**Kick-off: robot vacuum and mop with self-emptying dock**

Families with pets want their floors vacuumed and wiped daily without handling dust each time. We will build a round robot that maps rooms by lidar, and a dock that charges it and empties it by suction. Plan for 100,000 sets a year.

**Robot**
- At most 340 mm across (soft parts not counted) and 110 mm high, to pass under furniture.
- Suction 5,000 Pa; lidar reach 8 m.
- Holds 200 mL of dust and 150 mL of water.
- Drives at 0.25 m/s or more and crosses 20 mm door sills.
- Runs 3 hours on a charge and recharges within 6 hours.
- Notices obstacles by touch and stops at stairs.
- The lidar's cover takes a sideways knock of 500 N from low furniture.
- The owner clears wound-up hair without tools.

**Dock**
- At most 270 mm wide, 180 mm deep and 280 mm high.
- Stores 2 L of dust, which the owner throws away without touching it.
- Runs on 220 V, 50 Hz, from our stock two-wire cord, so it needs an IEC 60320 C18 inlet. It must meet IEC 60335 as a double-insulated appliance.

**Both**
- The set weighs at most 6 kg, so that one person can carry the box home.
- Indoor use, on hard floors and short carpet, with hair, grit and splashes.

**Shop and suppliers**
We have machining, sheet metal, printing for prototypes, plastics and rubber moulding, and final assembly. Partners do casting, stamping, extrusion, springs, cut sheet goods and circuit boards. Motors, sensors, cells and fasteners come from catalogues.

Please come back with a layout, the sizing behind it, and an honest verdict on each target.

The designer's answer:

### What the floor and the dust ask for

I budget 3.2 kg for the robot and 2.3 kg for the dock. The robot then weighs 31 N, and on carpet I want a push of about a quarter of that. The suction sets the fan: a 49 mm impeller at 36,000 rpm has a tip speed of 92 m/s. Air at 1.2 kg/m³ then gives 1.2 × 92² = 10 kPa, of which about half is usable.

The mop needs the rear underside and the lidar needs a clear view all round. Most of the layout follows from these two.

### Where everything goes

| Choice | Taken | Alternative | Why it loses |
|---|---|---|---|
| Emptying port | Rear face, straight into a nozzle | Underside, over a ramp | The mop covers the underside from 43 to 132 mm behind the centre |
| Lidar | Turret above the 80 mm deck | Behind a front window | It would see half the room at most |
| Wheels | Sprung trailing arms | Fixed axles | With the belly, 9 mm high, on a 16 mm sill, fixed wheels hang 7 mm in the air |
| Dock motor | Under the dust chamber, behind the robot | Beside the bag | Its 84 × 80 mm can would take 0.44 L from the bag |
| Dust store | Closing bag | Open box | The owner would meet the dust |

The drive wheels stand on the robot's diameter, with the roller between them. Battery, main board and caster are in front. Bin and tank form one drawer at the rear, with the fan to its left.

### Wheels that reach down

Each arm is its own gearbox. The motor lies in the pivot sleeve, so its leads hardly move. Three stages (44/11, 48/12, 45/12) give 60:1.

- **Torque:** 3.5 mNm × 60 = 0.21 Nm, or about 0.15 Nm after losses. On a 35 mm tyre radius that is 4.3 N a wheel, 8.6 N for both.
- **Speed:** 85 rpm gives 0.31 m/s.
- **Drop:** the arm is 54.6 mm long and swings down 28.5°, which lowers the tyre 26 mm.
- **Spring:** 28 coils of 0.8 mm wire, stretched 25 mm at 0.48 N/mm, pull 12 N. Through a 33 mm horn that is 12 × 33 / 54.6 = 7.3 N at the tyre, plus the wheel's own weight.
- **Bearings:** the sleeve's end and a 5 mm stub, 37 mm apart, with the spring pulling between them.

At a friction of 0.6 the two tyres grip with about 10 N. The peak torque of 0.8 Nm gives 23 N a wheel, so in a short climb grip is the limit, not the motor.

### A roller that floats and comes out

The roller is 38 × 146 mm. Its frame pivots 50 mm ahead and lets it fall 1.3 mm below the floor line and rise 3.9 mm. A bought motor drives it at 8.4:1 to about 1,190 rpm. The rated 0.055 Nm gives 2.9 N at the vane tips.

Four snap hooks hold the guard. With it off, the roller swings down 8° and slides off a short, tapered square. A silicone bellows joins the moving frame to the fixed throat.

### Air, dust and water

Air goes from roller to bin, mesh, HEPA filter and fan, and leaves by the left vent. The vent's 105 holes of 2 mm give 330 mm², against 224 mm² at the bin's outlet. Mouth and outlet both face forward, so the drawer closes squarely on its foam seals. Rubber flaps close the bin when it is carried; the dock's suction lifts the rear one.

A small pump feeds four drip holes over the mop's front edge. The weight that the wheel springs don't carry presses the pad. I estimate 2 N, and 4 N with a full tank, still to be tested.

### Touch, stairs and sills

The bumper moves back 4 mm and breaks a light barrier after 1.2 mm. Four cliff sensors look down, and a switch trips when a wheel drops about 21 mm. Behind the bumper's edge, one unbroken ramp leads to the belly.

### Materials and processes at 100,000 a year

| Pieces | Material | Process and what it asks |
|---|---|---|
| Chassis, shells, bumper, wheel arms and housings, roller frame and guard, ducts, dock sleeve and lid | ABS | Injection moulding; 0.6° draft, slides for side openings and undercuts |
| Dock base, bag liner, riser, bag holder | ABS V0 | Injection moulding; flame-retardant near mains |
| Motor can | PP V0 | Injection moulding |
| Bin set, windows, dock panel | PC | Injection moulding |
| Turret cap | PC-ABS | Injection moulding |
| Gears | Acetal and PA6 | Injection moulding; unlike plastics mesh |
| Roller's bearing cap, pivot clamps | Acetal | Injection moulding |
| Caster fork and wheel, arm covers | PA6 | Injection moulding |
| Roller core | PA6-GF30 | Injection moulding; it must stand the sleeve's cure |
| Tyre, side brush | TPE, TPU | Moulded over wheel and tufts |
| Roller sleeve, motor cups, moulded seals, bellows | Natural rubber, EPDM, silicone | Compression moulding |
| Flaps, scraper, flat seals, mop pad | EPDM, foam, felt | Die cutting |
| Charging contacts | Phosphor bronze | Stamping |
| Caster stem | C10C steel | Cold heading |
| Springs | Spring steel | Coiling |
| Boards | FR4 | Etched and assembled outside |

### Bought parts and wiring

Motors, fan, lidar, pump, sensors, bearings, filter, bag and mains supply are bought. The battery is four 18650 cells, 14.4 V and 2.6 Ah.

Most of the robot's cables start from plugs round the main board's edge. Leads to the upper shell and to the dock's chamber have service loops, so they are plugged in before the halves close. The two wheel plugs are alike, and so are several 3.3 V sensor plugs; a swap shows only in the final test. They must be keyed or colour-coded before release, which isn't in the model yet.

### Building and opening it

The wheel modules, roller module, fan and main board go down into the chassis. The upper shell closes over them with lidar and keys already fitted; bumper and battery follow. Roller, guard, brush and mop go in from below, and the bin from behind.

The dock's motor hangs under the bag liner, which is lowered as one chamber. The lid opens 100° for the bag. A plug underneath opens the dust duct at its bend.

### Verdict on each target

- **Robot size:** met, 306 mm from the bumper's lip to the charging contacts, and 98 mm high.
- **Dock size:** met, 236 × 161 × 272 mm over the hinge.
- **Mass:** not shown yet. The 5.5 kg is a budget, less than a tenth under the 6 kg allowed, and the mains cord isn't in the model. The masses of all pieces and the cord must be added up before release.
- **Suction:** 5,000 Pa by the fan's rating; to be tested through the filter.
- **Lidar:** 8 m, met by the unit's rating. The turret's four legs shade at least 17° each, about a fifth of the view in all, until the robot turns.
- **Dust and water:** met, 220 and 180 mL.
- **Speed:** met, 0.31 m/s.
- **20 mm sills:** missed if the edge is square. The bumper's edge stands at 16 mm. Bevelled sills, and the climb itself, are to be tested. The edge, and the ledge and side brush pods behind it, must rise above 20 mm. The ramp, then steeper, must run on beside the caster almost to the floor, since a square step stops that 20 mm wheel dead. Rim, bumper strip and front cliff sensors, which sit at that ledge, must be laid out anew with it.
- **Run time:** 37 Wh over 3 h allows 12.5 W, so only reduced suction can reach it; to be tested. At full suction it is missed, since the 22 W fan alone empties the pack in 1.7 h. Does the buyer need the 3 hours at full suction? Fan and roller alone, at 22 W and 7 W before the roller motor's losses, would then take more than 87 Wh, so the pack must more than double, and the charger grow with it. Caster, side brush motor and main board must then make room for the bay, and the set's mass must be checked again.
- **Recharge:** met, 2.6 Ah / 0.6 A = 4.3 h, about 5 h with the taper.
- **Touch and stairs:** missed for stairs in reverse and for touch at the lidar's cap; the rest is to be tested, since stopping goes through firmware. Bumper and cliff sensors cover only the front half; in reverse, a stair is noticed only when a wheel drops. Two more cliff sensors must look down behind the wheels, outside the mop. Their place has to be worked out: on the left, the fan and a screw post of the shell leave about 14 mm of the rim, and a sensor with its lug is 23 mm long. Their leads must also find a way past wheel wells and fan duct. None of the changes that this list still asks for is drawn yet, and the set can't be released without them.
- **500 N knock:** to be tested. The turret's legs are 9 mm wide, since legs of 5.2 mm would see up to 74 MPa, and PC-ABS yields at about 59 MPa. Straight along one pair of legs, the two stiffer legs take about 182 N each and the other two 68 N, which gives 182 × 5.5 / 44 = 23 MPa and 68 × 5.5 / 16.7 = 22 MPa. A diagonal knock bends every leg both ways, and its corners see about 0.7 × (23 + 22) = 32 MPa, little more than half the yield. The price is more shade in the lidar's view. The cap has no bump switch, so furniture with its underside between the lidar's beam, at 86 mm, and the cap's top, at 98 mm, stops the robot unnoticed. That misses the touch target: the cap must give a little and work a switch, whose place has to be found.
- **Hair without tools:** met for roller and side brush, which come off by hand. Missed for the caster, which is clipped in from inside, and for the drive wheels, which are screwed on; hair there must be picked out in place. The caster must snap in from below and pull out by hand, and so must its wheel from the fork, where the axle is now pressed in. How firmly both snaps must grip, to hold on sills and still yield to the fingers, has to be worked out. Will the buyer accept picking for the drive wheels?
- **2 L of dust:** met by the chamber's room. With sleeve, liner and bag holder 20 mm lower, the 2 L bag could fill only to about 1.9 L. Over the bag's 190 cm² those 20 mm add 0.38 L, so it has 1.9 + 0.38 = 2.28 L. How well the soft bag fills that room is to be tested.
- **Touch-free disposal:** met by the bag's closing collar.
- **Emptying by suction:** not shown yet; a full bin of hair and grit must be drawn through port and riser in a trial.
- **Mains:** C18 inlet fitted; IEC 60335 is to be tested.
- **Carpet, grit and splashes:** to be tested. The motors push with 8.6 N against the 7.8 N wanted on carpet, a thin margin. The mop can't lift, so the owner takes it off for carpet. Will the buyer accept that in homes with both floors? If not, the mop plate needs a lift.

design.py (build123d, millimetres) builds the pieces and their assembly, and ends with product, the parts list, where each made piece names the folder of its shop programs. Its other words: bodies: what moves as one, the first standing still; joins: how the copies of a body hold; joints: a tree, each at 0 in the pose drawn; after: joints that move first; holds_by: the pair that keeps a setting, or hand, or load; loose: taken away before the rest moves; stops: copies that meet at the end of a range; couples: gears, screws, belts and cables; followers: pushed along until they touch; rolls: how it runs on the floor; springs: their two ends; cables: drawn only; order: each copy with the way it comes from, and how far; show: about six seconds of the product at work; comes_out: pulls right out; along: threaded on before the wire is fixed; bends: pressed aside as the other moves; limbs: a latch, tab or flap that bends as part of its piece; yearly: how many are made in a year; spec: the ratings, loads, sizes and flows of such a product; turn: leaves its place by turning; drives: what moves each axis; tools: tool points with their payload. Part 1 of 4:

FILE: design.py
"""Round lidar robot vacuum and mop with its auto-empty dock. The robot's front is -y, its left +x."""
from functools import cache
from math import acos, atan2, cos, degrees, hypot, pi, radians, sin, sqrt, tan

from build123d import *


DRAFT = 0.6                      # on every moulded wall
LEAN = tan(radians(DRAFT))
SIDES = (1, -1)                  # left, right
PILOT = {2.2: 1.7, 2.9: 2.3}     # cored holes for thread-forming screws ST2.2 and ST2.9
CLEAR = {2.2: 2.5, 2.9: 3.2}
PIN_TIGHT, PIN_SEAT, PIN_FREE = 1.99, 2.05, 2.15   # holes for 2 mm pins: knurled, captive between two walls, running

# ---- robot, outside
R_BODY, R_LIP, R_PLATE = 151, 153.5, 134
TOP, PLATE_UNDER, HEIGHT = 80, 77, 98
SKIRT_Y = 6                      # where the rear walls begin, behind the bumper's ends
LIDAR_Y, TURRET_R, TURRET_CAP, LEG_W = -12, 33.3, 91, 9
KEYS_Y, KEYS_W, KEYS_L, KEY_PITCH = -95, 18, 38, 18
WINDOW_Z, WINDOW_W, WINDOW_H, WINDOW_Y = 51, 60, 23, -153.2
BEZEL_W, BEZEL_LOW, BEZEL_HIGH, BEZEL_T, PRY_SLOT = 104, 28.5, 70, 1.2, (10, 0.8)
VENT_D, VENT_RISE = 2, 5.2
VENT_Y, VENT_STEP, VENT_COLUMNS, VENT_Z, VENT_ROWS = 17, 3.2, 19, 37, 6
BUMPER_LOW, BUMPER_WALL, BUMPER_IN, BUMPER_TRAVEL = 18, 2.4, 139.8, 4
BRUSH_X, BRUSH_Y, BRUSH_REACH, BRUSH_ANGLE = 84, -96, 78, -49

# ---- chassis and upper shell
UNDER, FLOOR, RIM_Z, R_RIM = 9, 12, 20.7, 143.5
DECK_UNDER, DECK, R_DECK, SHELL_WALL = 73, 75.5, 142.6, 3.2
WELL_R, WELL_UNDER, WELL_FLOOR, TURRET_BOLT_R = 46, 70, 72, 40
SHELL_POSTS = [(36, -120), (-36, -120), (62, -70), (-62, -70), (138.5, 20), (-138.5, 20), (88, 111), (-94, 106)]
SHELL_SEAT = 50
PLATE_HOOKS = [(s * x, y) for x, y in ((50, -116), (98, -82), (120, 46), (40, 120)) for s in SIDES]
HOOK_CATCH, BARB, RAMP = 70, 0.5, 0.7   # a plain barb; one with a 45 degree ramp, which lets go when pulled
STRIP_ANGLES, STRIP_BOLT_R = (-66, -33, 33, 66), 150.8
BUMP_SPRING_X, BUMP_SPRING_Z, BUMP_SEAT_Y, BUMP_PAD_Y, BUMP_SPRING_D = 66, 69.3, -113, -129.5, 7
FLAG_X, FLAG_Y, FLAG_SLOT, BUMP_SENSOR_Z = 110, -88.5, 4.4, 30
BUMPER_STOPS = (32, 37)          # bearings between which the bumper's lip rests on the shell; a blow from the side cams it back along them
BUMPER_GIVE, BUMPER_SWING = 1.2, 0.65   # it then goes back and swings about its nose: the struck end moves 1.7 inward, its flag 2.4 into the light barrier
RAMP_R, LEDGE_R, POD_D, POD_TIP_D, POD_CONE = 122, 136, 28, 16, 16.2   # one unbroken ramp for sills, from the underside up to the bumper
SKID_X, SKID_Y, SKID_LOW = 40, 108, 2.4
CLIFF_ANGLES, CLIFF_R, CLIFF_Z, CLIFF_LUG = (-82, -18, 18, 82), 136.5, 26, 12.5
EYE_POSTS, EYE_Z = [(s * 24, -131) for s in SIDES], 39.4
WALL_SENSOR, WALL_SENSOR_Z = (-134, -43), 34
BATTERY_Y, BAY_W, BAY_L, BAY_ROOF, COVER_BOLT_X, COVER_SEAT = -75.5, 75, 40, 51, 45, 14
BOARD_Y, BOARD_Z, BOARD_W, BOARD_L, BOARD_T = -79, 56, 104, 66, 1.6
BOARD_HOLES = [(x, y) for x in (-46, 46) for y in (-27, 27)]
PLUGS = {"roller": (36, 28.5), "fan": (25, 28.5), "link": (13, 28.5), "homing": (2, 28.5), "charge": (-8, 28.5), "pump": (-16.5, 28.5), "speaker": (-24, 28.5),
         "presence": (-34, 28.5), "left wheel": (48, 15), "battery": (41, -1), "left sensors": (48, -14.5), "right wheel": (-48, 15), "side brush": (-48, 1), "right sensors": (-48, -11),
         "keys": (27, -28.5), "obstacle": (-27, -28.5)}
KEY_Z, KEY_SWITCH_H, NAV_Z = 67.4, 5.1, 65.6
KEY_BOARD, KEY_HOLES, KEY_PLUG = (36, 44), [(-13, -17), (13, -17), (-13, 17), (13, 17)], (14.6, 0)
NAV_AT, NAV_BOARD, NAV_HOLES = (69, -12), (34, 64), [(-13, -28), (13, -28), (-13, 12), (13, 12)]
NAV_PLUGS = {"link": (0, -28.6), "lidar": (-13.6, -12)}
CONTACT_ANGLE, CONTACT_R, CONTACT_Z, CONTACT_T, CONTACT_W, CONTACT_H, CONTACT_BOLT, CONTACT_BEND = 12, 150.6, 68, 0.5, 14, 9, 8, 1.5
HOMING_Y, HOMING_Z, HOMING_LUG = 143, 72, 13
PRESENCE_BOLT, PRESENCE_EYE, PRESENCE_Z = (44, 45.5), (52, 44), 18
SPEAKER_AT, SPEAKER_Z = (-117, 58.5), 24
PUMP_AT, PUMP_Z, PUMP_LUG = (-92, 72), 22, 21
SIDE_MOTOR_AT, SIDE_LUGS, SIDE_Z = (-62, -92), [(-82, -79), (-76, -111.5)], 24

# ---- drive wheels. Each stage: module, pinion's teeth, wheel's teeth; 60 : 1 in all
WHEEL_STAGES = [(0.5, 11, 44), (0.6, 12, 48), (0.8, 12, 45)]
SHIFT = 0.4
WHEEL_CENTRES = [sum(m * (a + b) / 2 for m, a, b in WHEEL_STAGES[:k]) for k in range(4)]
ARM_L = WHEEL_CENTRES[-1]
WHEEL_R, WHEEL_W, RIM_R, ARM_X, ARM_W, ARM_DROP = 35, 16, 29.5, 110, 13.3, 28.5
BUSH_SEAT = -2.8                 # the middle of the wheel's bush, from the arm's inner face
ARM_EARS = [(17, 15.5), (17, -15.5), (ARM_L + 22.6, 0)]
ARM_OUTLINE = [(0, 14.1), (ARM_L, 21)]
SLEEVE_D, STUB_D, PIVOT_PLAY = 27.8, 5, 0.3
HORN_R, HORN_T, WHEEL_SPRING_L = 33, 3, 60   # the spring's length is taken inside its hooks
HORN_NOSE, HOOK_WAY, ANCHOR_BAR = 4.8, 1.8, (4.6, 2.8, 2.4)
SPRING_X, ANCHOR_Y = ARM_X + ARM_W - HORN_T / 2, HORN_T - ARM_L + WHEEL_SPRING_L
WELL_IN, WELL_STEP, WELL_OUT, WELL_FRONT, WELL_REAR, WELL_ARM_REAR, WELL_ROOF = 89.6, 113, 128.6, -71, 38.4, 29.4, 56.7
ARM_RISE = 0.73                  # the mop holds the arms so far off their upper stops
HOUSING_LUGS = [(96, -77.5), (120.5, 36), (135, 4)]
DROP_SWITCH_X, CAM_R, CAM_RAMP, PLUNGER_R = ARM_X + 4, 16.2, (7, 29), 15

# ---- caster
CASTER_Y, CASTER_TRAIL, CASTER_R, CASTER_W, CASTER_ROOF, CASTER_TOP = -119, 6, 10, 14, 27.1, 38

# ---- roller. 8.4 : 1
ROLLER_STAGES = [(0.6, 18, 54), (0.6, 15, 42)]
ROLLER_CENTRES = [sum(m * (a + b) / 2 for m, a, b in ROLLER_STAGES[:k]) for k in range(3)]
ROLLER_Y, ROLLER_R, HOOD_R, HOOD_RIGHT, HOOD_LEFT, CASE_X, CASE_W, CASE_TILT = 10, 19, 20.5, -78, 72, 74.4, 12.2, 35
ROLLER_L, ROLLER_END, ROLLER_TILT = 146, -77, 8
SQUARE, SQUARE_PLAY, SQUARE_END, SQUARE_NOSE, DRIVE_BEARING = 6, 0.4, -7.9, 2.5, (-2.4, 2.6)
CASE_OUTLINE = [(0, 13.6), (ROLLER_CENTRES[1], 19.6), (ROLLER_CENTRES[2], 15.5)]
CASE_EARS = [(7, 16.5), (36, -17.5), (-13.5, 0)]
FRAME_PIVOT_Y, FRAME_ARM_X, FRAME_TOE, FRAME_FLANGE, CLAMP_X, CLAMP_BOLT, CLAMP_T = -40, 25.5, 10, 29, 30.5, 7.5, 2
FRAME_DROP, FRAME_FLOAT = 1.5, 4.5   # the roller hangs 1.3 below the floor and rises 3.9 above it
FRAME_BOSSES = (-25.5, 25.5)
GUARD_LOW, GUARD_HOOK_X, GUARD_BAR_X, GUARD_CATCH = 3.5, 48, 25, ROLLER_R + 2.05
SCRAPER_Y, SCRAPER_SLOPE, SCRAPER_LAND, SCRAPER_LIP, SCRAPER_T = 26.4, 50, 6.3, 3.7, 1
THROAT_RUN, THROAT_R, THROAT_BORE_R, THROAT_Y, SPIGOT_L, SPIGOT_RIB = 19, 11.5, 9.5, 32.8, 4.4, 0.7   # an oval: two half rounds, THROAT_RUN apart
THROAT_PLATE_W, THROAT_PLATE_Y, THROAT_PLATE_T, RAIL_TOP = 61, 45.9, 2, 36
FOLD_AT, FOLD_R, FOLD_WALL, CUFF = 15, 4.8, 0.65, 2.3

# ---- bin with tank, fan and mop
BIN_RIGHT, BIN_LEFT, BIN_FRONT, TANK_FRONT, TANK_X, BIN_LOW, BIN_HIGH = -80, 66, 50, 58, -24, 12.2, 61
BIN_WALL, BIN_FLOOR = 2.3, 3
PORT_Y, PORT_W, PORT_H, PORT_Z, RECESS_W, RECESS_FLARE = 128, 35, 18, 29, 53, 0.3
MOUTH_W, MOUTH_H, MOUTH_Z = 36, 16, 33
FILTER_X, FILTER_Y, FILTER_W, FILTER_L, FILTER_Z = 21, 82.5, 78, 53, 44
LID_HOLE, LID_TAB_X = 2.6, 43
FILTER_RIB_Y, FILTER_RIB_T, FILTER_RIB_LAP, FILTER_RIB_GAP = (76, 100), 1.8, 3, 0.4
OUTLET_X, OUTLET_W, OUTLET_H, FLAP_W, FLAP_H, FLAP_ROOT = 43, 28, 8, 39, 24, 8
BAND_Z, FILL_AT, VALVE_X, VALVE_Z = 65.2, (-52, 92), -48, 19
FAN_AT, FAN_R, FAN_LOW, FAN_TOP, DUCT_Z, DUCT_TOP = (98, 68), 27.5, 19, 47.5, 49.6, 63.2
DUCT_POSTS = [(77, 102), (133, 36)]
MOP_FRONT, MOP_R, MOP_Z, MOP_CATCH, MOP_HOOKS = 43, 132, 3.6, 18, [(74, 49), (-74, 49), (84, 94), (-86, 97)]
MANIFOLD_Y, MANIFOLD_L, DRIP_X, NIPPLE_X = 51, 136, (-60, -20, 20, 60), -37
NIPPLE_D, NIPPLE_BORE = 3.3, 1.4   # for silicone hose of 2 bore
MANIFOLD_PEGS = [(s * 44, -5) for s in SIDES]

# ---- dock; its pieces are built round its own centre
DOCK_Y, DOCK_A, DOCK_B, BASE_TAPER = 189, 118, 76, 2
DOCK_FRONT_R, DOCK_CORNER_R, DOCK_SIDE_R = 420, 48, 140
DOCK_LOW, BAY_TOP, SEAM, SLEEVE_TOP, DOCK_TOP, DOCK_WALL = 1.5, 119, 127, 264, 272, 3.2
BAY_Y, CHEEK_X, CHEEK_ANGLE = -30, 99, 25
FLUTES, FLUTE_PITCH, FLUTE_R, FLUTE_DEPTH, FLUTE_LOW, SLEEVE_WALL = 28, 10.2, 11, 1.6, 131, 3.8
FIELD_LOW, FIELD_HIGH, TAB_W, TAB_H = 240, 254, 42, 4
PANEL_W, PANEL_LOW, PANEL_Y, PANEL_T = 168, 43.4, BAY_Y + 1.2, 1.6
BEACON_W, BEACON_H, BEACON_Z, LIGHT_Z = 51, 30, 93, 123.6
DOCK_VENT_Y, DOCK_VENT_STEP, DOCK_VENT_COLUMNS, DOCK_VENT_Z, DOCK_VENT_ROWS = -7, 2.5, 15, 23, 11
# the dock's inside and back
DOCK_FLOOR, LINER_Z, LINER_WALL, LINER_RIM, LID_UNDER = DOCK_LOW + DOCK_WALL, 130, 3, 266.2, 268.2
LINER_FLOOR, SLEEVE_COLLAR = LINER_Z + LINER_WALL, SLEEVE_TOP - 10
NOZZLE_W, NOZZLE_H, NOZZLE_Z, NOZZLE_Y = 49, 34.4, 30.4, 129.9 - DOCK_Y   # its seal stands 3 clear of the bin's flap all round
RISER_AT, RISER_Y, RISER_D, HOLDER_X, HOLDER_TOP, BAG_INLET_Z = (-78, -3), BAY_Y + 6.7, 32, -59, 252, 224
MAGNET_AT, MAGNET_GAP, GROMMETS, LID_LINER_LOW = (-69, -17), 0.4, [(-73, 30), (-84, 30)], LID_UNDER - 3.8
BAG_SENSOR_AT, CLEAN_OUT_D, CLEAN_OUT_SEAT = (-69.5, 13), 26, DOCK_LOW + 1.2
BAG_RIB, CAGE_H, CAGE_R, CAGE_PEG_R = 5, 12, 40, 16
LINER_POSTS = [(60, -48), (-60, -48), (64, 46), (-64, 46)]
MOTOR_Y, CAN_R, CAN_LOW, CAN_BOLT_R = 24, 42, 50, 47
HINGE_Y, HINGE_Z, HINGE_X, KNUCKLE_W, HINGE_PIN_L, LID_OPEN = DOCK_B + 2.3, 267, 16, 30, 20, 100
BRACKET_X, BRACKET_Y, BRACKET_LOW, BRACKET_RIBS = HINGE_X + KNUCKLE_W, DOCK_B - 1.5, 252, (5, 15, 25, 35, 45)
DOCK_BOARD_AT, DOCK_BOARD, DOCK_BOARD_Z = (66, 8), (72, 54), 12.5
DOCK_BOARD_HOLES = [(x, y) for x in (-32, 32) for y in (-23, 23)]
DOCK_PLUGS = {"mains": (-3, 21.6), "supply": (-30, 2), "contacts": (-17, -22.5), "beacon": (-5, -23), "lid": (7, -23), "bag": (17, -23)}
SUPPLY_AT, SUPPLY_LUG, INLET_Z = (-12, 26), 31, 20
DOCK_FEET = [(s * x, y) for x, y in ((104, -6), (44, 54)) for s in SIDES]
PIN_X, PIN_Z, PIN_FRONT = 31.4, CONTACT_Z + 3.5, BAY_Y - 3
FOAM_T, FOAM_GAP = 3, 2.1        # the foam seals are squeezed 30 %


# ================================================================ sketches and features

def rect(x0, x1, y0, y1, r=0):
    with BuildSketch() as sketch:
        with Locations(((x0 + x1) / 2, (y0 + y1) / 2)):
            RectangleRounded(abs(x1 - x0), abs(y1 - y0), r) if r else Rectangle(abs(x1 - x0), abs(y1 - y0))
    return sketch.face()


def centred(w, h, r=0, x=0, y=0):
    return rect(x - w / 2, x + w / 2, y - h / 2, y + h / 2, r)


def disc(d, x=0, y=0):
    with BuildSketch() as sketch:
        with Locations((x, y)):
            Circle(d / 2)
    return sketch.face()


def poly(*points, r=0):
    with BuildSketch() as sketch:
        Polygon(*points, align=None)
        if r:
            fillet(sketch.vertices(), r)
    return sketch.face()


def link(p, q, w):
    """A bar with round ends from p to q."""
    with BuildSketch() as sketch:
        with Locations(((p[0] + q[0]) / 2, (p[1] + q[1]) / 2)):
            SlotCenterToCenter(hypot(q[0] - p[0], q[1] - p[1]), w, degrees(atan2(q[1] - p[1], q[0] - p[0])))
    return sketch.face()


def belt(circles, inset=0):
    """The outline that a belt takes round circles (x, r) on the x axis."""
    circles = [(x, r - inset) for x, r in circles]
    runs = []
    for (xa, ra), (xb, rb) in zip(circles, circles[1:]):
        a = acos((ra - rb) / (xb - xa))
        runs.append([(xa + ra * cos(a), ra * sin(a)), (xb + rb * cos(a), rb * sin(a))])
    flip = lambda p: (p[0], -p[1])
    with BuildSketch() as sketch:
        with BuildLine():
            for p, q in runs:
                Line(p, q)
                Line(flip(p), flip(q))
            for (_, p), (q, _), (_, r) in zip(runs, runs[1:], circles[1:]):
                RadiusArc(p, q, r)
                RadiusArc(flip(q), flip(p), r)
            ThreePointArc(runs[0][0], (circles[0][0] - circles[0][1], 0), flip(runs[0][0]))
            ThreePointArc(runs[-1][1], (circles[-1][0] + circles[-1][1], 0), flip(runs[-1][1]))
        make_face()
    return sketch.face()


def gear(module, teeth, shift, phase=0):
    """20 degree involute teeth with 0.16 x module of backlash in a pair; a tooth points along phase."""
    pitch, pressure = module * teeth / 2, radians(20)
    base, root, tip = pitch * cos(pressure), pitch - module * (1.25 - shift), pitch + module * (1 + shift)
    involute = lambda a: tan(a) - a
    half = lambda r: (pi / 2 + 2 * shift * tan(pressure) - 0.08) / teeth + involute(pressure) - involute(acos(min(base / r, 1)))
    start = max(base, root)
    radii = (start, 0.6 * start + 0.4 * tip, tip)
    edges = []
    for k in range(teeth):
        at = lambda r, side, n=k: Vector(r, 0).rotate(Axis.Z, phase + 360 * n / teeth + side * degrees(half(r)))
        for side in SIDES:
            edges.append(Edge.make_three_point_arc(*[at(r, side) for r in radii]))
            if start > root:
                edges.append(Edge.make_line(at(root, side), at(start, side)))
        edges += [Edge.make_line(at(tip, -1), at(tip, 1)), Edge.make_line(at(root, 1), at(root, -1, k + 1))]
    return Face(Wire(edges))


def pinion_of(stage, shift=SHIFT):
    return gear(stage[0], stage[1], shift)


def wheel_of(stage, shift=SHIFT):
    return gear(stage[0], stage[2], -shift, 180 + 180 / stage[2])


def prism(outline, a, b, draft=DRAFT, axis="Z"):
    """The outline at level a, drawn to level b and narrowing by the draft. Along X it is in (y, z), along Y in (x, z)."""
    a, b = (-a, -b) if axis == "Y" else (a, b)
    solid = Solid.extrude(Pos(0, 0, a) * outline.faces()[0], (0, 0, b - a))
    if draft:
        solid = solid.draft([f for f in solid.faces() if abs(f.normal_at().Z) < 0.5], Plane((0, 0, a), z_dir=(0, 0, b - a)), draft)
    return {"X": Plane.YZ, "Y": Plane.XZ, "Z": Plane.XY}[axis].location * solid


def block(x0, x1, y0, y1, z0, z1, r=0, draft=DRAFT):
    return prism(rect(x0, x1, y0, y1, r), z0, z1, draft)


def slab(x0, x1, y0, y1, z0, z1, r=0):
    return block(x0, x1, y0, y1, z0, z1, r, 0)


def post(u, v, d, a, b, draft=DRAFT, axis="Z"):
    """A round post of diameter d at level a, narrowing toward b."""
    start = {"X": (a, u, v), "Y": (u, a, v), "Z": (u, v, a)}[axis]
    plane = Plane(start, z_dir=[(1 if b > a else -1) * (axis == k) for k in "XYZ"])
    if not draft:
        return Solid.make_cylinder(d / 2, abs(b - a), plane)
    return Solid.make_cone(d / 2, d / 2 - abs(b - a) * tan(radians(draft)), abs(b - a), plane)


def rod(u, v, d, a, b, axis="Z"):
    return post(u, v, d, a, b, 0, axis)


def turned(*profile, start=90, angle=360):
    """A profile of (r, z) revolved about z."""
    return Solid.revolve(Rot(0, 0, start) * (Plane.XZ * poly(*profile)), angle, Axis.Z)


def frame_of(profile, w, h):
    """A profile of (r, z) led round a rectangle of w by h, with round corners."""
    sides = [Rot(0, 0, 90 * k) * Pos(a / 2, 0) * prism(poly(*profile), -b / 2, b / 2, 0, "Y") for k, (a, b) in enumerate([(w, h), (h, w)] * 2)]
    return sides + [Rot(0, 0, 90 * k) * Pos(a / 2, b / 2) * turned(*profile, start=0, angle=90) for k, (a, b) in enumerate([(w, h), (h, w)] * 2)]


def oval_ring(section):
    """A section in (r, z) led round the throat's oval."""
    runs = [Rot(0, 0, a) * prism(section, -THROAT_RUN / 2, THROAT_RUN / 2, 0, "Y") for a in (90, 270)]
    return runs + [Rot(0, 0, a) * Pos(THROAT_RUN / 2, 0) * Solid.revolve(Rot(0, 0, -90) * (Plane.XZ * section), 180, Axis.Z) for a in (0, 180)]


def taper(first, a, second, b):
    """A ruled loft along y between two outlines in (x, z)."""
    return Solid.make_loft([Plane.XZ.offset(-y) * outline.outer_wire() for outline, y in ((first, a), (second, b))], True)


def cut(*tools):
    add(list(tools), mode=Mode.SUBTRACT)


def both(*solids):
    return [*solids, *[s.mirror(Plane.YZ) for s in solids]]


def boss(x, y, root, top, screw=2.9):
    return post(x, y, 2 * screw + 0.3 + 2 * LEAN * abs(top - root), root, top)


def pilot(x, y, mouth, end, screw=2.9):
    """A cored pilot hole with a lead-in."""
    r, way = PILOT[screw] / 2 + 0.04, 1 if end > mouth else -1
    return Pos(x, y) * turned((0, mouth), (r + 0.3, mouth), (r, mouth + 0.4 * way), (r - abs(end - mouth) * LEAN, end), (0, end))


def hook(root, catch, width, thick, ramp=0):
    """A snap arm behind x = 0 from level root, with a barb toward +x at level catch."""
    way, lean = 1 if catch > root else -1, abs(catch - root) * LEAN
    barb, crest = ramp or BARB, catch + ramp * way
    tip = crest + 2.4 * way
    side = poly((-thick - lean, root), (-lean, root), (0, catch), (barb, crest), (barb, crest + 0.4 * way), (-0.3, tip), (0.03 - thick, tip))
    return prism(side, -width, width, 0, "Y") & block(-4, 4, -width / 2 - lean, width / 2 + lean, root, tip)


def hook_window(base, catch, width, over=0):
    """The room in front of a snap arm, from level base up to its barb."""
    lean = abs(catch - base) * LEAN
    return block(-lean, 2 + lean, -width / 2 - lean, width / 2 + lean, base, catch + over)


def facing(x, y):
    """At (x, y), with its x pointing away from the robot's middle plane."""
    return Location((x, y, 0), (0, 0, 0 if x > 0 else 180))


def at_bearing(angle, r):
    """At radius r and that angle from the front toward the left; its -y points outward."""
    return Rot(0, 0, angle) * Pos(0, -r)


def xy(place):
    return place.position.X, place.position.Y


def staggered(u, step, columns, z, rows):
    return [(u + i * step, z + (k + i % 2 / 2) * VENT_RISE) for i in range(columns) for k in range(rows - i % 2)]


# ================================================================ places

CLIFF_PLACES = [at_bearing(a, CLIFF_R) * Rot(0, 0, 0 if a > 0 else 180) for a in CLIFF_ANGLES]
CLIFF_BOLTS = [xy(p * Pos(CLIFF_LUG, 0)) for p in CLIFF_PLACES]
BUMP_BOLTS = [(s * FLAG_X, FLAG_Y + 11) for s in SIDES]
BOARD_POSTS = [(x, BOARD_Y + y) for x, y in BOARD_HOLES]
UPPER_POSTS = [(x, KEYS_Y + y, KEY_Z) for x, y in KEY_HOLES] + [(NAV_AT[0] + x, NAV_AT[1] + y, NAV_Z) for x, y in NAV_HOLES]
TURRET_BOLTS = [xy(Rot(0, 0, 45 + 90 * k) * Pos(TURRET_BOLT_R, 0)) for k in range(4)]
CONTACT_PLACES = [at_bearing(180 + s * CONTACT_ANGLE, CONTACT_R) for s in SIDES]
CONTACT_BOLTS = [xy(p * Pos(0, CONTACT_BOLT)) for p in CONTACT_PLACES]
STRIP_BOLTS = [xy(at_bearing(a, STRIP_BOLT_R)) for a in STRIP_ANGLES]
CLAMP_BOLTS = [(s * CLAMP_X, FRAME_PIVOT_Y + k * CLAMP_BOLT) for s in SIDES for k in SIDES]
PUMP_BOLTS = [(PUMP_AT[0], PUMP_AT[1] + s * PUMP_LUG) for s in SIDES]
COUPLING_BOLT = (VALVE_X - 10, 50)
CAN_BOLTS = [xy(Pos(0, MOTOR_Y) * Rot(0, 0, 45 + 90 * k) * Pos(CAN_BOLT_R, 0)) for k in range(4)]
SUPPLY_BOLTS = [(SUPPLY_AT[0] + s * SUPPLY_LUG, SUPPLY_AT[1]) for s in SIDES]
DOCK_BOARD_POSTS = [(DOCK_BOARD_AT[0] + x, DOCK_BOARD_AT[1] + y) for x, y in DOCK_BOARD_HOLES]
CAGE_PEGS = [xy(Rot(0, 0, 15 + 60 * k) * Pos(CAGE_PEG_R, 0)) for k in range(6)]
GUARD_HOOKS = [Location((s * GUARD_HOOK_X, ROLLER_Y + k * 25.5, 0), (0, 0, 90 * k)) for s in SIDES for k in SIDES]
# a gearbox's own frame: x from the motor to the output, z along the shafts and away from the robot's middle
ARMS = [Plane((s * ARM_X, -ARM_L, WHEEL_R), x_dir=(0, 1, 0), z_dir=(s, 0, 0)).location for s in SIDES]
CASE_WAY = Vector(0, cos(radians(CASE_TILT)), -sin(radians(CASE_TILT)))
CASE = Plane(Vector(CASE_X, ROLLER_Y, ROLLER_R) - CASE_WAY * ROLLER_CENTRES[2], x_dir=CASE_WAY, z_dir=(1, 0, 0)).location
CASE_BOLTS = [xy(CASE.inverse() * Pos(CASE_X, ROLLER_Y + y, ROLLER_R)) for y in FRAME_BOSSES]
ROLLER = Plane((ROLLER_END, ROLLER_Y, ROLLER_R), x_dir=CASE_WAY, z_dir=(1, 0, 0)).location
SCRAPER = Plane(((HOOD_RIGHT + HOOD_LEFT) / 2, SCRAPER_Y, GUARD_LOW), x_dir=(1, 0, 0), z_dir=(0, sin(radians(SCRAPER_SLOPE)), -cos(radians(SCRAPER_SLOPE)))).location
THROAT_PLATE = Pos(0, THROAT_PLATE_Y, MOUTH_Z) * Rot(90, 0, 0)
DOCK = Pos(0, DOCK_Y, 0)


# ================================================================ robot: chassis and skin

@cache
def dish(inset=0, top=RIM_Z):
    """The chassis' underside as a solid: a ledge for the bumper in front, a chamfer behind, two conical side brush pods."""
    t, reach = inset, R_BODY - 2 if inset else R_RIM
    front = turned((0, UNDER + t), (RAMP_R - 0.3 * t, UNDER + t), (LEDGE_R - 0.3 * t, BUMPER_LOW + 0.2 + t),
                   (reach, BUMPER_LOW + 0.2 + t), (reach, top), (0, top))
    rear = turned((0, UNDER + t), (136 - t / 3, UNDER + t), (R_BODY - t / 3, 19.5 + t), (R_BODY - t / 3, top), (0, top), start=-90)
    rear &= block(-170, 170, SKIRT_Y + t - LEAN * (top - RIM_Z), 170, top, 0)
    if inset:
        front &= slab(-170, 170, -170, SKIRT_Y + 5, 0, top)
    pod = turned((0, UNDER + t), (POD_TIP_D / 2 - 0.45 * t, UNDER + t), (POD_D / 2 - 0.05 - t, POD_CONE + 0.35 * t), (POD_D / 2 - t, RIM_Z + t / 5), (0, RIM_Z + t / 5))
    return front.fuse(rear, *[Pos(s * BRUSH_X, BRUSH_Y) * pod for s in SIDES])


def well_plan(inset):
    """The left wheel well, seen from above."""
    t = inset
    return poly((WELL_IN + t, WELL_FRONT + t), (WELL_OUT - t, WELL_FRONT + t), (WELL_OUT - t, WELL_ARM_REAR - t), (WELL_STEP - t, WELL_ARM_REAR - t),
                (WELL_STEP - t, WELL_REAR - t), (WELL_IN + t, WELL_REAR - t), r=max(3 - t, 1))


def pivot_bores():
    """Half in the chassis, half in the housing. The left arm turns on its sleeve's end and on its cover's stub; the wall between them takes only its thrust."""
    sleeve_end = SLEEVE_D - 2 * (ARM_X - WELL_IN - 2) * LEAN
    bores = ((sleeve_end + PIVOT_PLAY, WELL_IN - 1), (SLEEVE_D + 0.8, ARM_X - 4), (STUB_D + PIVOT_PLAY, WELL_OUT - 3))
    return [rod(-ARM_L, WHEEL_R, d, x, x + 4, "X") for d, x in bores]


def cover_plan(inset):
    """The battery cover with its two ears."""
    t = inset
    return centred(BAY_W + 5 - 2 * t, BAY_L + 5 - 2 * t, 4 - t, 0, BATTERY_Y) + centred(2 * COVER_BOLT_X + 10 - 2 * t, 12 - 2 * t, 4 - t, 0, BATTERY_Y)


def towers():
    """Tall screw posts on the chassis, cored from below: x, y, top, screw."""
    return [(*p, BOARD_Z, 2.9) for p in BOARD_POSTS] + [(*p, DUCT_Z, 2.9) for p in DUCT_POSTS] + [(*p, EYE_Z, 2.2) for p in EYE_POSTS]


def inner_wall():
    return turned((R_RIM - 3.1, RIM_Z - 1), (R_RIM - 0.1, RIM_Z - 1), (R_RIM - 0.66, DECK_UNDER), (R_RIM - 2.54, DECK_UNDER))


def battery_bay(grow=0):
    return block(-BAY_W / 2 - grow, BAY_W / 2 + grow, BATTERY_Y - BAY_L / 2 - grow, BATTERY_Y + BAY_L / 2 + grow, FLOOR, BAY_ROOF + grow, 2 + grow)


def pilot_floor(x, y, top):
    """How deep a boss is cored: not into the floor, nor into the ledge in front."""
    if (x, y) in SIDE_LUGS:
        return top - 9
    return max(top - 14, FLOOR if hypot(x, y) < 120 or y > SKIRT_Y else RIM_Z - 0.5)


def mop_slots():
    return [facing(*p) * block(-2.6, 0.1, -4.4, 4.4, UNDER - 1, MOP_CATCH + 0.1) for p in MOP_HOOKS]


def skids():
    """With the mop off, they keep the tail from sinking when the robot starts."""
    side = poly((SKID_Y - 12, UNDER + 0.5), (SKID_Y - 4, SKID_LOW), (SKID_Y + 4, SKID_LOW), (SKID_Y + 12, UNDER + 0.5))
    return both(prism(side, SKID_X - 3, SKID_X + 3, 0, "X") & block(SKID_X - 1.5, SKID_X + 1.5, SKID_Y - 14, SKID_Y + 14, UNDER + 0.5, 0))


def throat_rails():
    """Two grooves with a lead-in, down which the throat plate slides."""
    edge, front, rear = THROAT_PLATE_W / 2, THROAT_PLATE_Y, THROAT_PLATE_Y + THROAT_PLATE_T
    rail = block(edge - 3, edge + 2.5, front - 2, rear + 1.9, FLOOR - 1, RAIL_TOP)
    groove = block(edge - 6, edge + 0.4, front - 0.3, rear + 0.3, RAIL_TOP, FLOOR)
    return both(rail - groove - block(edge - 6, edge + 1, front - 0.9, rear + 0.9, RAIL_TOP, RAIL_TOP - 1.2, 0, 30))


def make_chassis():
    bosses = ([(s * x, y, WHEEL_R, 2.9) for x, y in HOUSING_LUGS for s in SIDES] + [(*p, SIDE_Z, 2.9) for p in SIDE_LUGS]
              + [(*p, CLIFF_Z + 2, 2.2) for p in CLIFF_BOLTS] + [(*p, BUMP_SENSOR_Z, 2.2) for p in BUMP_BOLTS]
              + [(*p, ROLLER_R, 2.2) for p in CLAMP_BOLTS] + [(*p, PUMP_Z, 2.2) for p in PUMP_BOLTS] + [(*COUPLING_BOLT, VALVE_Z, 2.2), (*WALL_SENSOR, WALL_SENSOR_Z, 2.2)]
              + [(*PRESENCE_BOLT, PRESENCE_Z, 2.2)])
    root, bin_x = FLOOR - 1, (BIN_RIGHT + 0.2, BIN_LEFT - 0.2)
    with BuildPart() as inside:
        # front wall, open for the obstacle sensor, with a tower and a channel for each bumper spring
        add(inner_wall() & block(-104.6, 104.6, -170, 0, RIM_Z - 1, 80))
        cut(block(-30, 30, -150, -130, 80, EYE_Z - 1), block(-14, 14, -150, -130, EYE_Z, RIM_Z - 2))
        add(both(inner_wall() & block(120, 170, -35, -12, RIM_Z - 1, 80)))
        x, seat = BUMP_SPRING_X, BUMP_SPRING_Z - BUMP_SPRING_D / 2
        add(both(prism(poly((x - 6.6, BUMP_SEAT_Y + 2.6), (x - 6.6, -129), (x + 10, -120.4), (x + 5, BUMP_SEAT_Y + 2.6)), root, DECK_UNDER)))
        cut(*both(block(x - 4.5, x + 4.5, -140, BUMP_SEAT_Y + 0.04, DECK_UNDER, seat)))
        # wheel wells up to the arms' pivots
        add(both(prism(well_plan(-0.25), root, WHEEL_R) - prism(well_plan(2), WHEEL_R, root)))
        add(both(block(ARM_X - 2.6, ARM_X - 0.1, WELL_FRONT + 1, -45, root, WHEEL_R)))
        # battery bay and caster well
        add([prism(cover_plan(-2.2), root, COVER_SEAT + 2), post(0, CASTER_Y, 40.4, root, CASTER_ROOF + 2), post(0, CASTER_Y, 9, CASTER_ROOF, CASTER_TOP),
             battery_bay(2.4)])
        add([block(-6, 6, CASTER_Y, CASTER_Y + 22, root, CASTER_ROOF + 2), *[prism(link((x * 0.7, CASTER_Y + (y - CASTER_Y) * 0.7), (x, y), 4), root, CASTER_ROOF + 2) for x, y in EYE_POSTS]])
        add([boss(s * COVER_BOLT_X, BATTERY_Y, COVER_SEAT + 1, COVER_SEAT + 7.5, 2.2) for s in SIDES])
        # bin guides and stops, rests and pivots of the roller frame
        add([block(bin_x[1], bin_x[1] + 2.8, 41, 128, root, 46), block(bin_x[0] - 2.8, bin_x[0], TANK_FRONT, 120, root, BIN_HIGH)])
        rest = ROLLER_R - (ROLLER_Y + FRAME_FLANGE - FRAME_PIVOT_Y) * sin(radians(FRAME_DROP))
        add([block(x - 1, x + 1, ROLLER_Y + FRAME_FLANGE - 1.2, end, root, rest) for x, end in ((-62, 45), (36.5, BIN_FRONT + 0.4), (62, BIN_FRONT + 0.4))])
        add(both(block(CLAMP_X - 1.5, CLAMP_X + 1.5, FRAME_PIVOT_Y - CLAMP_BOLT, FRAME_PIVOT_Y + CLAMP_BOLT, root, ROLLER_R),
                 block(FRAME_ARM_X - 1.2, FRAME_ARM_X + 1.2, FRAME_PIVOT_Y - FRAME_TOE - 4, FRAME_PIVOT_Y - FRAME_TOE + 2, root,
                       ROLLER_R - FRAME_TOE * sin(radians(FRAME_FLOAT)))))
        # rails for the throat plate, collars for the mop's hooks
        add([*throat_rails(), *[facing(*p) * block(-4.2, 1.8, -6, 6, root, MOP_CATCH) for p in MOP_HOOKS]])
        # seats of fan and speaker, water nipple
        add([post(*FAN_AT, 40.6, root, 24) - post(*FAN_AT, 36, 24, root), post(NIPPLE_X, MANIFOLD_Y, NIPPLE_D, root, 20),
             post(*SPEAKER_AT, 31.6, root, SPEAKER_Z + 3) - post(*SPEAKER_AT, 26.6, SPEAKER_Z + 3, root) - rod(*SPEAKER_AT, 28, SPEAKER_Z, SPEAKER_Z + 4)])
        # bulkheads between the drives and the roller, 1 clear of the wheel motors; floor ribs
        add(both(block(37, WELL_IN + 1, -41.6, -39.2, root, WHEEL_R), block(37.25, WELL_IN - 1.2, -41.35, -39.45, WHEEL_R, 52)))
        add(both(block(42, WELL_IN + 1, -24, -22.4, root, 16), block(41, 58, -70.8, -69.2, root, 16), block(66, WELL_IN + 1, -70.8, -69.2, root, 16)))
        add([block(-43, 43, -24, -22.4, root, 16), block(bin_x[1] + 1, 126, 42.4, 44.4, root, 22), block(bin_x[1] + 1, 96, 110, 112, root, 22), block(-123, -98, 78, 80, root, 22)])
        add([post(x, y, 11.4, root, SHELL_SEAT) for x, y in SHELL_POSTS] + [post(x, y, 9.4, root, top - 8) for x, y, top, _ in towers()])
        add([boss(x, y, top - 8.5, top, screw) for x, y, top, screw in towers()] + [boss(x, y, root, top, screw) for x, y, top, screw in bosses])
        add(dish(1.2, 90), mode=Mode.INTERSECT)
    with BuildPart() as part:
        add(dish())
        cut(dish(FLOOR - UNDER, 90))
        cut(block(bin_x[0], bin_x[1], 100, 170, 24, FLOOR), slab(bin_x[0] + 0.2, bin_x[1] - 0.2, 100, 170, 0, FLOOR + 1) - rod(0, 0, 275, 0, 20))
        add([inside.part, *skids()])
        # the floor ends before the dock's nozzle; room for the bellows' fold; the mop sensor's window
        cut(block(-31, 31, PORT_Y - 2, 170, UNDER, FLOOR + 1, 3), block(-21, 21, ROLLER_Y + 20, THROAT_PLATE_Y - 2.4, UNDER, FLOOR + 0.5, 2), prism(centred(4, 3.6, 1, *PRESENCE_EYE), UNDER, FLOOR + 0.5))
        cut(*[rod(x, MANIFOLD_Y + y, 2.6, UNDER - 1, UNDER + 1.5) for x, y in MANIFOLD_PEGS])
        # openings for wheels, arms, roller, caster and battery
        cut(*both(prism(well_plan(2.2), RIM_Z + 1, 5) & well_opening()), slab(-87.5, WELL_IN - 0.4, ROLLER_Y - 28.5, ROLLER_Y + 27.6, 0, FLOOR + 0.5, 2))
        cut(*both(*pivot_bores(), rod(FRAME_PIVOT_Y, ROLLER_R, 4.7, CLAMP_X - 3, CLAMP_X + 3, "X")))
        cut(post(0, CASTER_Y, 36.2, UNDER - 1, CASTER_ROOF), rod(0, CASTER_Y, 4.2, CASTER_ROOF - 1, CASTER_TOP), prism(cover_plan(-0.1), UNDER - 1, COVER_SEAT),
            battery_bay(), block(30, 42, BATTERY_Y - 4, BATTERY_Y + 4, BAY_ROOF + 3, BAY_ROOF - 6))
        cut(*[p * slab(-6, 6, -2.5, 2.5, 16, RIM_Z + 1, 1) for p in CLIFF_PLACES], rod(-BRUSH_X, BRUSH_Y, 12.4, 0, FLOOR + 1), post(NIPPLE_X, MANIFOLD_Y, NIPPLE_BORE, 20, UNDER, -DRAFT))
        cut(*mop_slots())
        cut(*both(prism(poly((x - 4.4, BUMP_SEAT_Y + 0.4), (x - 4.4, -126), (x + 6.4, -120.2), (x + 3.4, BUMP_SEAT_Y + 0.4)), UNDER, seat - 2.4)))
        # screw posts: cores from below, then holes
        cut(*[post(x, y, 7.6, UNDER - 1, SHELL_SEAT - 2) for x, y in SHELL_POSTS], *[post(x, y, 5.8, UNDER - 1, top - 10.5) for x, y, top, _ in towers()],
            *both(*[post(x, y, 3.2, UNDER - 1, pilot_floor(x, y, WHEEL_R) - 2) for x, y in HOUSING_LUGS]))
        cut(*[rod(x, y, CLEAR[2.9], SHELL_SEAT - 3, SHELL_SEAT) for x, y in SHELL_POSTS], *[pilot(x, y, top, top - 9, screw) for x, y, top, screw in towers()],
            *[pilot(x, y, top, pilot_floor(x, y, top), screw) for x, y, top, screw in bosses],
            *[pilot(s * COVER_BOLT_X, BATTERY_Y, COVER_SEAT, COVER_SEAT + 6, 2.2) for s in SIDES])
    return part.part


def well_opening():
    """The part of a wheel well in which wheel and arm pass the floor."""
    return prism(poly((80, -44), (ARM_X - 0.13, -44), (ARM_X - 0.13, -62), (140, -62), (140, 50), (80, 50)), UNDER - 1, RIM_Z + 1)


def shell_rim(inset=0):
    """The rear rim and walls as a solid."""
    t = inset
    outer = turned((R_PLATE + 0.3 + t, DECK_UNDER), (R_PLATE + 0.4 + t, TOP - 0.4 - t), (R_BODY - 1.7 - t, TOP - 0.4 - t), (R_BODY - 0.65 - t, TOP - 1.4 - t),
                   (R_BODY - t, RIM_Z), (144, RIM_Z), (143.4, DECK_UNDER), start=-90)
    return outer & block(-170, 170, SKIRT_Y + t, 170, RIM_Z, 90)


def shell_room(grow=0):
    room = turned((136.5, RIM_Z - 1), (136.5, DECK_UNDER - 1), (136.6, TOP - 3), (R_BODY - SHELL_WALL - 0.62 + grow, TOP - 3), (R_BODY - SHELL_WALL + grow, RIM_Z - 1), start=-90)
    return room & block(-170, 170, SKIRT_Y + 2.3, 170, RIM_Z - 1, 90)


def shell_notches():
    """The opening for the bin, and a notch for each charging contact."""
    return [block(BIN_RIGHT - 1, BIN_LEFT + 1, 118, 170, RIM_Z - 1, BAND_Z), *[p * slab(-CONTACT_W / 2 - 0.2, CONTACT_W / 2 + 0.2, -2, 4, BAND_Z - 1, CONTACT_Z) for p in CONTACT_PLACES]]

def make_upper_shell():
    with BuildPart() as part:
        add([rod(0, 0, 2 * R_DECK, DECK_UNDER, DECK), shell_rim()])
        cut(shell_room())
        # seat of the top plate, and the ribs that keep the bumper from going forward
        add([turned((R_PLATE - 2.6, DECK), (R_PLATE - 0.8, DECK), (R_PLATE - 0.8, PLATE_UNDER), (R_PLATE - 2.6, PLATE_UNDER)),
             Pos(0, LIDAR_Y) * turned((58, DECK), (59.4, DECK), (59.4, PLATE_UNDER), (58, PLATE_UNDER))])
        add([Rot(0, 0, a) * slab(72, R_PLATE - 2, -0.7, 0.7, DECK, PLATE_UNDER) for a in (0, 45, 90, 135, 180, 235, 305)])
        add(both(turned((BUMPER_IN + 1.55, DECK), (R_DECK - 0.1, DECK), (R_DECK - 0.1, DECK + 1.6), (BUMPER_IN + 1.55, DECK + 1.6), start=BUMPER_STOPS[0] - 90, angle=BUMPER_STOPS[1] - BUMPER_STOPS[0])))
        # lidar well
        add(post(0, LIDAR_Y, 2 * WELL_R + 4, DECK, WELL_UNDER))
        cut(post(0, LIDAR_Y, 2 * WELL_R, DECK + 0.1, WELL_FLOOR), rod(0, LIDAR_Y, 59, 60, 80), *[rod(x, LIDAR_Y + y, CLEAR[2.2], 60, 80) for x, y in TURRET_BOLTS])
        # collars for the plate's hooks, ribs over the bin and the throat plate, screw bosses
        add([facing(*p) * block(-3.8, 1.6, -5.8, 5.8, DECK_UNDER + 0.5, HOOK_CATCH) for p in PLATE_HOOKS])
        add([block(x - 0.8, x + 0.8, front, 106, DECK_UNDER + 0.5, BAND_Z - 0.2) for x, front in ((0, THROAT_PLATE_Y - 2), (46, BIN_FRONT + 4))])
        add([boss(x, y, PLATE_UNDER + 0.6 if hypot(x, y) > 134 else DECK_UNDER + 0.5, SHELL_SEAT) for x, y in SHELL_POSTS])
        add([boss(x, y, DECK_UNDER + 0.5, z + BOARD_T, 2.2) for x, y, z in UPPER_POSTS]
            + [boss(x, y, PLATE_UNDER + 0.8, CONTACT_Z, 2.2) for x, y in (*CONTACT_BOLTS, (HOMING_LUG, HOMING_Y - 1))])
        cut(*[pilot(x, y, SHELL_SEAT, DECK_UNDER) for x, y in SHELL_POSTS], *[pilot(x, y, z + BOARD_T, DECK - 0.8, 2.2) for x, y, z in UPPER_POSTS],
            *[pilot(x, y, CONTACT_Z, PLATE_UNDER - 1, 2.2) for x, y in (*CONTACT_BOLTS, (HOMING_LUG, HOMING_Y - 1))])
        cut(*[facing(*p) * block(-2.3, 0.05, -4.3, 4.3, HOOK_CATCH - 0.1, DECK + 0.1) for p in PLATE_HOOKS],
            prism(link((0, KEYS_Y - KEY_PITCH / 2), (0, KEYS_Y + KEY_PITCH / 2), 8), 70, DECK + 0.1, 0),
            *both(slab(FLAG_X - FLAG_SLOT / 2, FLAG_X + FLAG_SLOT / 2, -110, FLAG_Y + BUMPER_TRAVEL + 0.6, 70, 80), slab(BUMP_SPRING_X - 4.6, BUMP_SPRING_X + 4.6, -140, BUMP_PAD_Y + BUMPER_TRAVEL + 1, 70, 80)))
        cut(*shell_notches(), *[rod(s * 4.5, HOMING_Z, 4.4, 146.5, 155, "Y") for s in SIDES])   # homing eyes
        # the left vent lets out the fan's air, the right one the speaker's sound
        inner = lambda y: sqrt((R_BODY - SHELL_WALL - 1.2) ** 2 - (y + VENT_D / 2) ** 2)
        cut(*[rod(y, z, VENT_D, s * inner(y), s * 155, "X") for y, z in staggered(VENT_Y, VENT_STEP, VENT_COLUMNS, VENT_Z, VENT_ROWS) for s in SIDES])
    return part.part


def key_outline(grow=0):
    return link((0, (KEYS_W - KEYS_L) / 2), (0, (KEYS_L - KEYS_W) / 2), KEYS_W + 2 * grow)


def make_top_plate():
    with BuildPart() as part:
        with BuildSketch(Plane.XY.offset(PLATE_UNDER)):
            Circle(R_PLATE)
            with Locations((0, LIDAR_Y)):
                Circle(TURRET_R + 2.7, mode=Mode.SUBTRACT)
        extrude(amount=TOP - PLATE_UNDER)
        chamfer(part.edges().group_by(Axis.Z)[-1], 0.5)
        cut(Pos(0, KEYS_Y) * prism(key_outline(0.2), TOP, PLATE_UNDER))
        add([facing(*p) * Pos(-0.05, 0) * hook(PLATE_UNDER + 0.5, HOOK_CATCH - 0.05, 8, 1) for p in PLATE_HOOKS])
    return part.part


def make_turret_cap():
    r, flange = TURRET_R, WELL_FLOOR + 2
    with BuildPart() as part:
        add(turned((0, HEIGHT), (r - 1.6, HEIGHT), (r - 0.1, HEIGHT - 1.8), (r, TURRET_CAP), (r - 2, TURRET_CAP), (r - 2.1, HEIGHT - 2.6), (r - 2.7, HEIGHT - 2), (0, HEIGHT - 2), start=45))
        add(turned((r + 0.5, WELL_FLOOR), (WELL_R - 0.3, WELL_FLOOR), (WELL_R - 0.3, flange), (r + 2.5, flange), (r + 2.4, TOP + 0.1), (r + 1.9, TOP + 0.6), (r + 0.4, TOP + 0.6), start=45))
        leg = prism(poly((r - 3.4, WELL_FLOOR), (r + 1.5, WELL_FLOOR), (r + 1.5, TOP), (r + 0.2, TOP), (r - 0.4, TURRET_CAP + 1), (r - 1, HEIGHT - 1.8), (r - 3.8, HEIGHT - 1.8)), -LEG_W, LEG_W, 0, "Y")
        add([Rot(0, 0, 90 * k) * (leg & block(20, 45, -LEG_W / 2, LEG_W / 2, HEIGHT, WELL_FLOOR)) for k in range(4)])
        cut(*[rod(x, y, CLEAR[2.2], WELL_FLOOR, flange) for x, y in TURRET_BOLTS])
    return part.part


def make_key_pad():
    """Two keys in one pill of translucent silicone; each plunger stands 0.3 over a switch of the key board."""
    with BuildPart() as part:
        add([prism(key_outline(3), DECK, PLATE_UNDER, 0), prism(key_outline(), DECK, TOP + 0.2, 0)])
        cut(prism(key_outline(-1.2), DECK, TOP - 1.4, 0), slab(-5, 5, -0.3, 0.3, TOP - 0.1, TOP + 1))
        add([rod(0, s * KEY_PITCH / 2, 4, KEY_Z + BOARD_T + KEY_SWITCH_H + 0.3, TOP - 1) for s in SIDES])
    return part.part


def bumper_r(z):
    return R_BODY - (z - BUMPER_LOW) * LEAN


def bumper_cone(depth):
    """All that lies deeper than this under the bumper's face."""
    return turned((0, 0), (bumper_r(0) - depth, 0), (bumper_r(90) - depth, 90), (0, 90))


def bumper_room(grow=0):
    w = BUMPER_WALL - grow
    return turned((0, BUMPER_LOW - 1), (bumper_r(BUMPER_LOW - 1) - w, BUMPER_LOW - 1), (bumper_r(71.5) - w, 71.5), (146.4 + grow, 77.3 + grow), (BUMPER_IN + 1.5, 77.3 + grow),
                  (BUMPER_IN + 1.5, DECK + 0.15), (0, DECK + 0.15))


def lip_plan(inset=0):
    """The lower lip fades into the wall toward the bumper's ends."""
    return disc(299 - 2 * inset, 0, -14)


def bezel_outline(grow=0):
    return rect(-BEZEL_W / 2 - grow, BEZEL_W / 2 + grow, BEZEL_LOW - grow, BEZEL_HIGH + grow, 7 + grow)


def behind_bumper():
    return block(-170, 170, -0.6, 170, 0, 90)


def make_bumper():
    low = BUMPER_LOW
    with BuildPart() as part:
        add(turned((BUMPER_IN, low), (R_BODY, low), (bumper_r(72), 72), (147.2, TOP - 0.4), (146.4, TOP - 0.2), (BUMPER_IN + 0.1, TOP - 1.4), (BUMPER_IN, DECK)))
        add(turned((149, low), (R_LIP, low), (R_LIP - 0.1, 24), (150, 28), (149, 28)) & prism(lip_plan(), low, 30))
        hollow = turned((140, low - 1), (R_LIP - 2.4, low - 1), (R_LIP - 2.5, 23), (148, 26.4), (140, 26.4)) & prism(lip_plan(2.4), low - 1, 30)
        cut(bumper_room(), hollow.cut(*[post(x, y, 8, 30, low - 2) for x, y in STRIP_BOLTS]), behind_bumper())
        # flags for the two bump sensors, pads for the springs, two stops
        ribs = both(block(FLAG_X - 1.1, FLAG_X + 1.1, -110, FLAG_Y + 0.5, 78, BUMP_SENSOR_Z - 3), block(BUMP_SPRING_X - 3.7, BUMP_SPRING_X + 3.7, -140, BUMP_PAD_Y + 0.1, 78, BUMP_SPRING_Z - 3.2))
        ribs += both(block(8, 10.4, -150, -sqrt(R_DECK ** 2 - 8 ** 2) - BUMPER_TRAVEL + 0.02, 78, 72))
        add([rib & bumper_room(0.5) for rib in ribs])
        # recess and opening for the bezel; the wall sensor's eye on the right
        cut(prism(bezel_outline(0.15), -130, -160, 0, "Y") - bumper_cone(BEZEL_T), prism(centred(80, 31, 5, 0, WINDOW_Z), -160, -140, DRAFT, "Y"))
        cut(prism(centred(9, 14, 4, WALL_SENSOR[1] - 9, WALL_SENSOR_Z + 4), -155, -134, DRAFT, "X"), *[pilot(x, y, low, low + 5.8, 2.2) for x, y in STRIP_BOLTS])
    return part.part


def make_bumper_strip():
    """Screwed under the bumper, it hooks beneath the chassis' ledge."""
    low = BUMPER_LOW
    with BuildPart() as part:
        add(turned((140.5, low - 2), (R_LIP - 1, low - 2), (R_LIP, low - 1), (R_LIP, low), (140.5, low)))
        add(prism(lip_plan() + disc(2 * R_BODY), 0, low, 0), mode=Mode.INTERSECT)
        cut(slab(-170, 170, -2, 170, 0, 30), *[prism(link((s * BRUSH_X, BRUSH_Y), (s * BRUSH_X, BRUSH_Y - BUMPER_TRAVEL), POD_D + 3.4), 0, 30, 0) for s in SIDES])
        cut(*[rod(x, y, CLEAR[2.2], 0, 30) for x, y in STRIP_BOLTS], *[rod(x, y, 4.5, 0, low - 1.2) for x, y in STRIP_BOLTS],
            *[rod(x, y, 6, 0, 30) & slab(-170, 170, -170, 170, 0, low - 1.2) - rod(0, 0, 2 * STRIP_BOLT_R, 0, 30) for x, y in STRIP_BOLTS])
    return part.part


def make_bezel():
    w, h, z = WINDOW_W, WINDOW_H, WINDOW_Z
    with BuildPart() as part:
        add(prism(bezel_outline(), -130, -160, 0, "Y") & bumper_cone(0))
        add(taper(centred(w + 28, h + 14, 8, 0, z - 0.6), -143, centred(w + 6, h + 6, 4.5, 0, z), WINDOW_Y))
        cut(bumper_cone(BEZEL_T), taper(centred(w + 25, h + 11.5, 6.5, 0, z - 0.6), -142.5, centred(w + 5, h + 4, 3.5, 0, z), WINDOW_Y + 1.4))
        cut(prism(centred(w, h, 2.5, 0, z), -160, -150, 0, "Y"), prism(centred(PRY_SLOT[0], 2 * PRY_SLOT[1], 0.5, 0, BEZEL_HIGH), -160, -140, 0, "Y"))
    return part.part


def make_front_window():
    with BuildPart() as part:
        with BuildSketch():
            RectangleRounded(WINDOW_W + 3, WINDOW_H + 3, 3.5)
        extrude(amount=-1.1)
        with BuildSketch():
            RectangleRounded(WINDOW_W - 0.2, WINDOW_H - 0.2, 2.4)
        extrude(amount=0.8)
    return part.part


def cover_pockets():
    return both(block(COVER_BOLT_X - 3.6, 60, BATTERY_Y - 3.8, BATTERY_Y + 3.8, UNDER, FLOOR + 0.2, 2))


def make_battery_cover():
    with BuildPart() as part:
        add(prism(cover_plan(0.2), UNDER, COVER_SEAT))
        cut(block(-BAY_W / 2 + 0.2, BAY_W / 2 - 0.2, BATTERY_Y - BAY_L / 2 + 0.2, BATTERY_Y + BAY_L / 2 - 0.2, COVER_SEAT, FLOOR, 2))
        cut(*cover_pockets(), *both(rod(COVER_BOLT_X, BATTERY_Y, CLEAR[2.2], UNDER, COVER_SEAT)))
    return part.part


def make_charging_contact():
    """An angle of bronze strip: one leg stands before the rear band, the other is screwed inside it."""
    t, r = CONTACT_T, CONTACT_BEND
    with BuildPart() as part:
        with BuildSketch(Plane.YZ):
            with BuildLine():
                FilletPolyline((-t / 2 - r, CONTACT_H), (-t / 2 - r, -t / 2), (CONTACT_BOLT + 4.5, -t / 2), radius=r + t / 2)
                offset(amount=t / 2, kind=Kind.INTERSECTION, closed=True)
            make_face()
        extrude(amount=CONTACT_W / 2, both=True)
        add(slab(-10, 10, -5, CONTACT_BOLT + 4.5, -5, CONTACT_H), mode=Mode.INTERSECT)
        cut(rod(0, CONTACT_BOLT, CLEAR[2.2], -2, 2))
    return part.part


# ================================================================ drive wheels

def ear_seats(ears, width):
    return [post(x, y, 7.2, width + 1, width - 1.9) for x, y in ears]


def gearbox_tray(outline, ears, width, widest):
    """The open half of a gearbox, with a screw boss at each ear; its outside is drafted from the level widest."""
    seat = width - 1.9
    tray = prism(belt(outline), widest, width - widest).fuse(*[post(x, y, 6.8, *((seat, 0) if widest else (0, seat))) for x, y in ears])
    room = prism(belt(outline, 1.9), width, 2).cut(*[post(x, y, 6.4, 1, width) for x, y in ears])
    return tray.cut(room).cut(*ear_seats(ears, width), *[pilot(x, y, seat, 2, 2.2) for x, y in ears])


def gearbox_lid(outline, ears, width):
    """Its cover; the ears drop into the tray's rim and locate it, and sink the screws' heads."""
    lid = prism(belt(outline), width, width + 2, 0).fuse(*[post(x, y, 6.8, width, end) for x, y in ears for end in (width - 1.9, width + 2)])
    return lid.cut(*[rod(x, y, 4.6, width, width + 2) for x, y in ears], *[rod(x, y, CLEAR[2.2], 0, width) for x, y in ears])


def spring_horn():
    """The spring's lever, with an eye for its hook, and the cam that presses the drop switch."""
    top = HORN_R + HORN_NOSE / 2
    outline = poly((-7, 11.2), (HORN_T, 13.2), (HORN_T, top), (-3, top)) + disc(HORN_NOSE, HORN_T, HORN_R) - disc(HOOK_WAY, HORN_T - HOOK_WAY / 2, HORN_R)
    lever = prism(outline, ARM_W, ARM_W - HORN_T, 0)
    foot, crest = CAM_RAMP
    cam = [(-r * sin(radians(a)), r * cos(radians(a))) for r, a in ((13, foot), (14, foot), (CAM_R, crest), (CAM_R, crest + 8), (13.4, crest + 16))]
    return lever + prism(poly(*cam), ARM_W, 1)


def wheel_arm(horn):
    with BuildPart() as part:
        add(gearbox_tray(ARM_OUTLINE, ARM_EARS, ARM_W, ARM_W))
        # the sleeve round the motor is the arm's pivot; the boss holds the wheel's bush
        add([post(0, 0, SLEEVE_D, 0, WELL_IN - ARM_X), post(ARM_L, 0, 16, 0.5, -7.6)])
        add([rod(x, 0, 5, 1, 3.3) for x in WHEEL_CENTRES[1:3]])
        add(horn)
        cut(post(0, 0, 25.2, WELL_IN - ARM_X, 0), rod(0, 0, 8, -1, 3), *[rod(0, s * 8.5, 3.2, -1, 2.1) for s in SIDES], Pos(ARM_L, 0) * turned(*[(r, BUSH_SEAT + z) for r, z in ((0, -5), (6.25, -5), (5.95, -2.8), (5.95, 2.8), (6.25, 5), (0, 5))]))
        cut(*[rod(x, 0, PIN_SEAT, 1, 4) for x in WHEEL_CENTRES[1:3]])
    return part.part


def make_left_wheel_arm():
    return wheel_arm(spring_horn())


def make_right_wheel_arm():
    return wheel_arm(spring_horn().mirror(Plane.XZ))
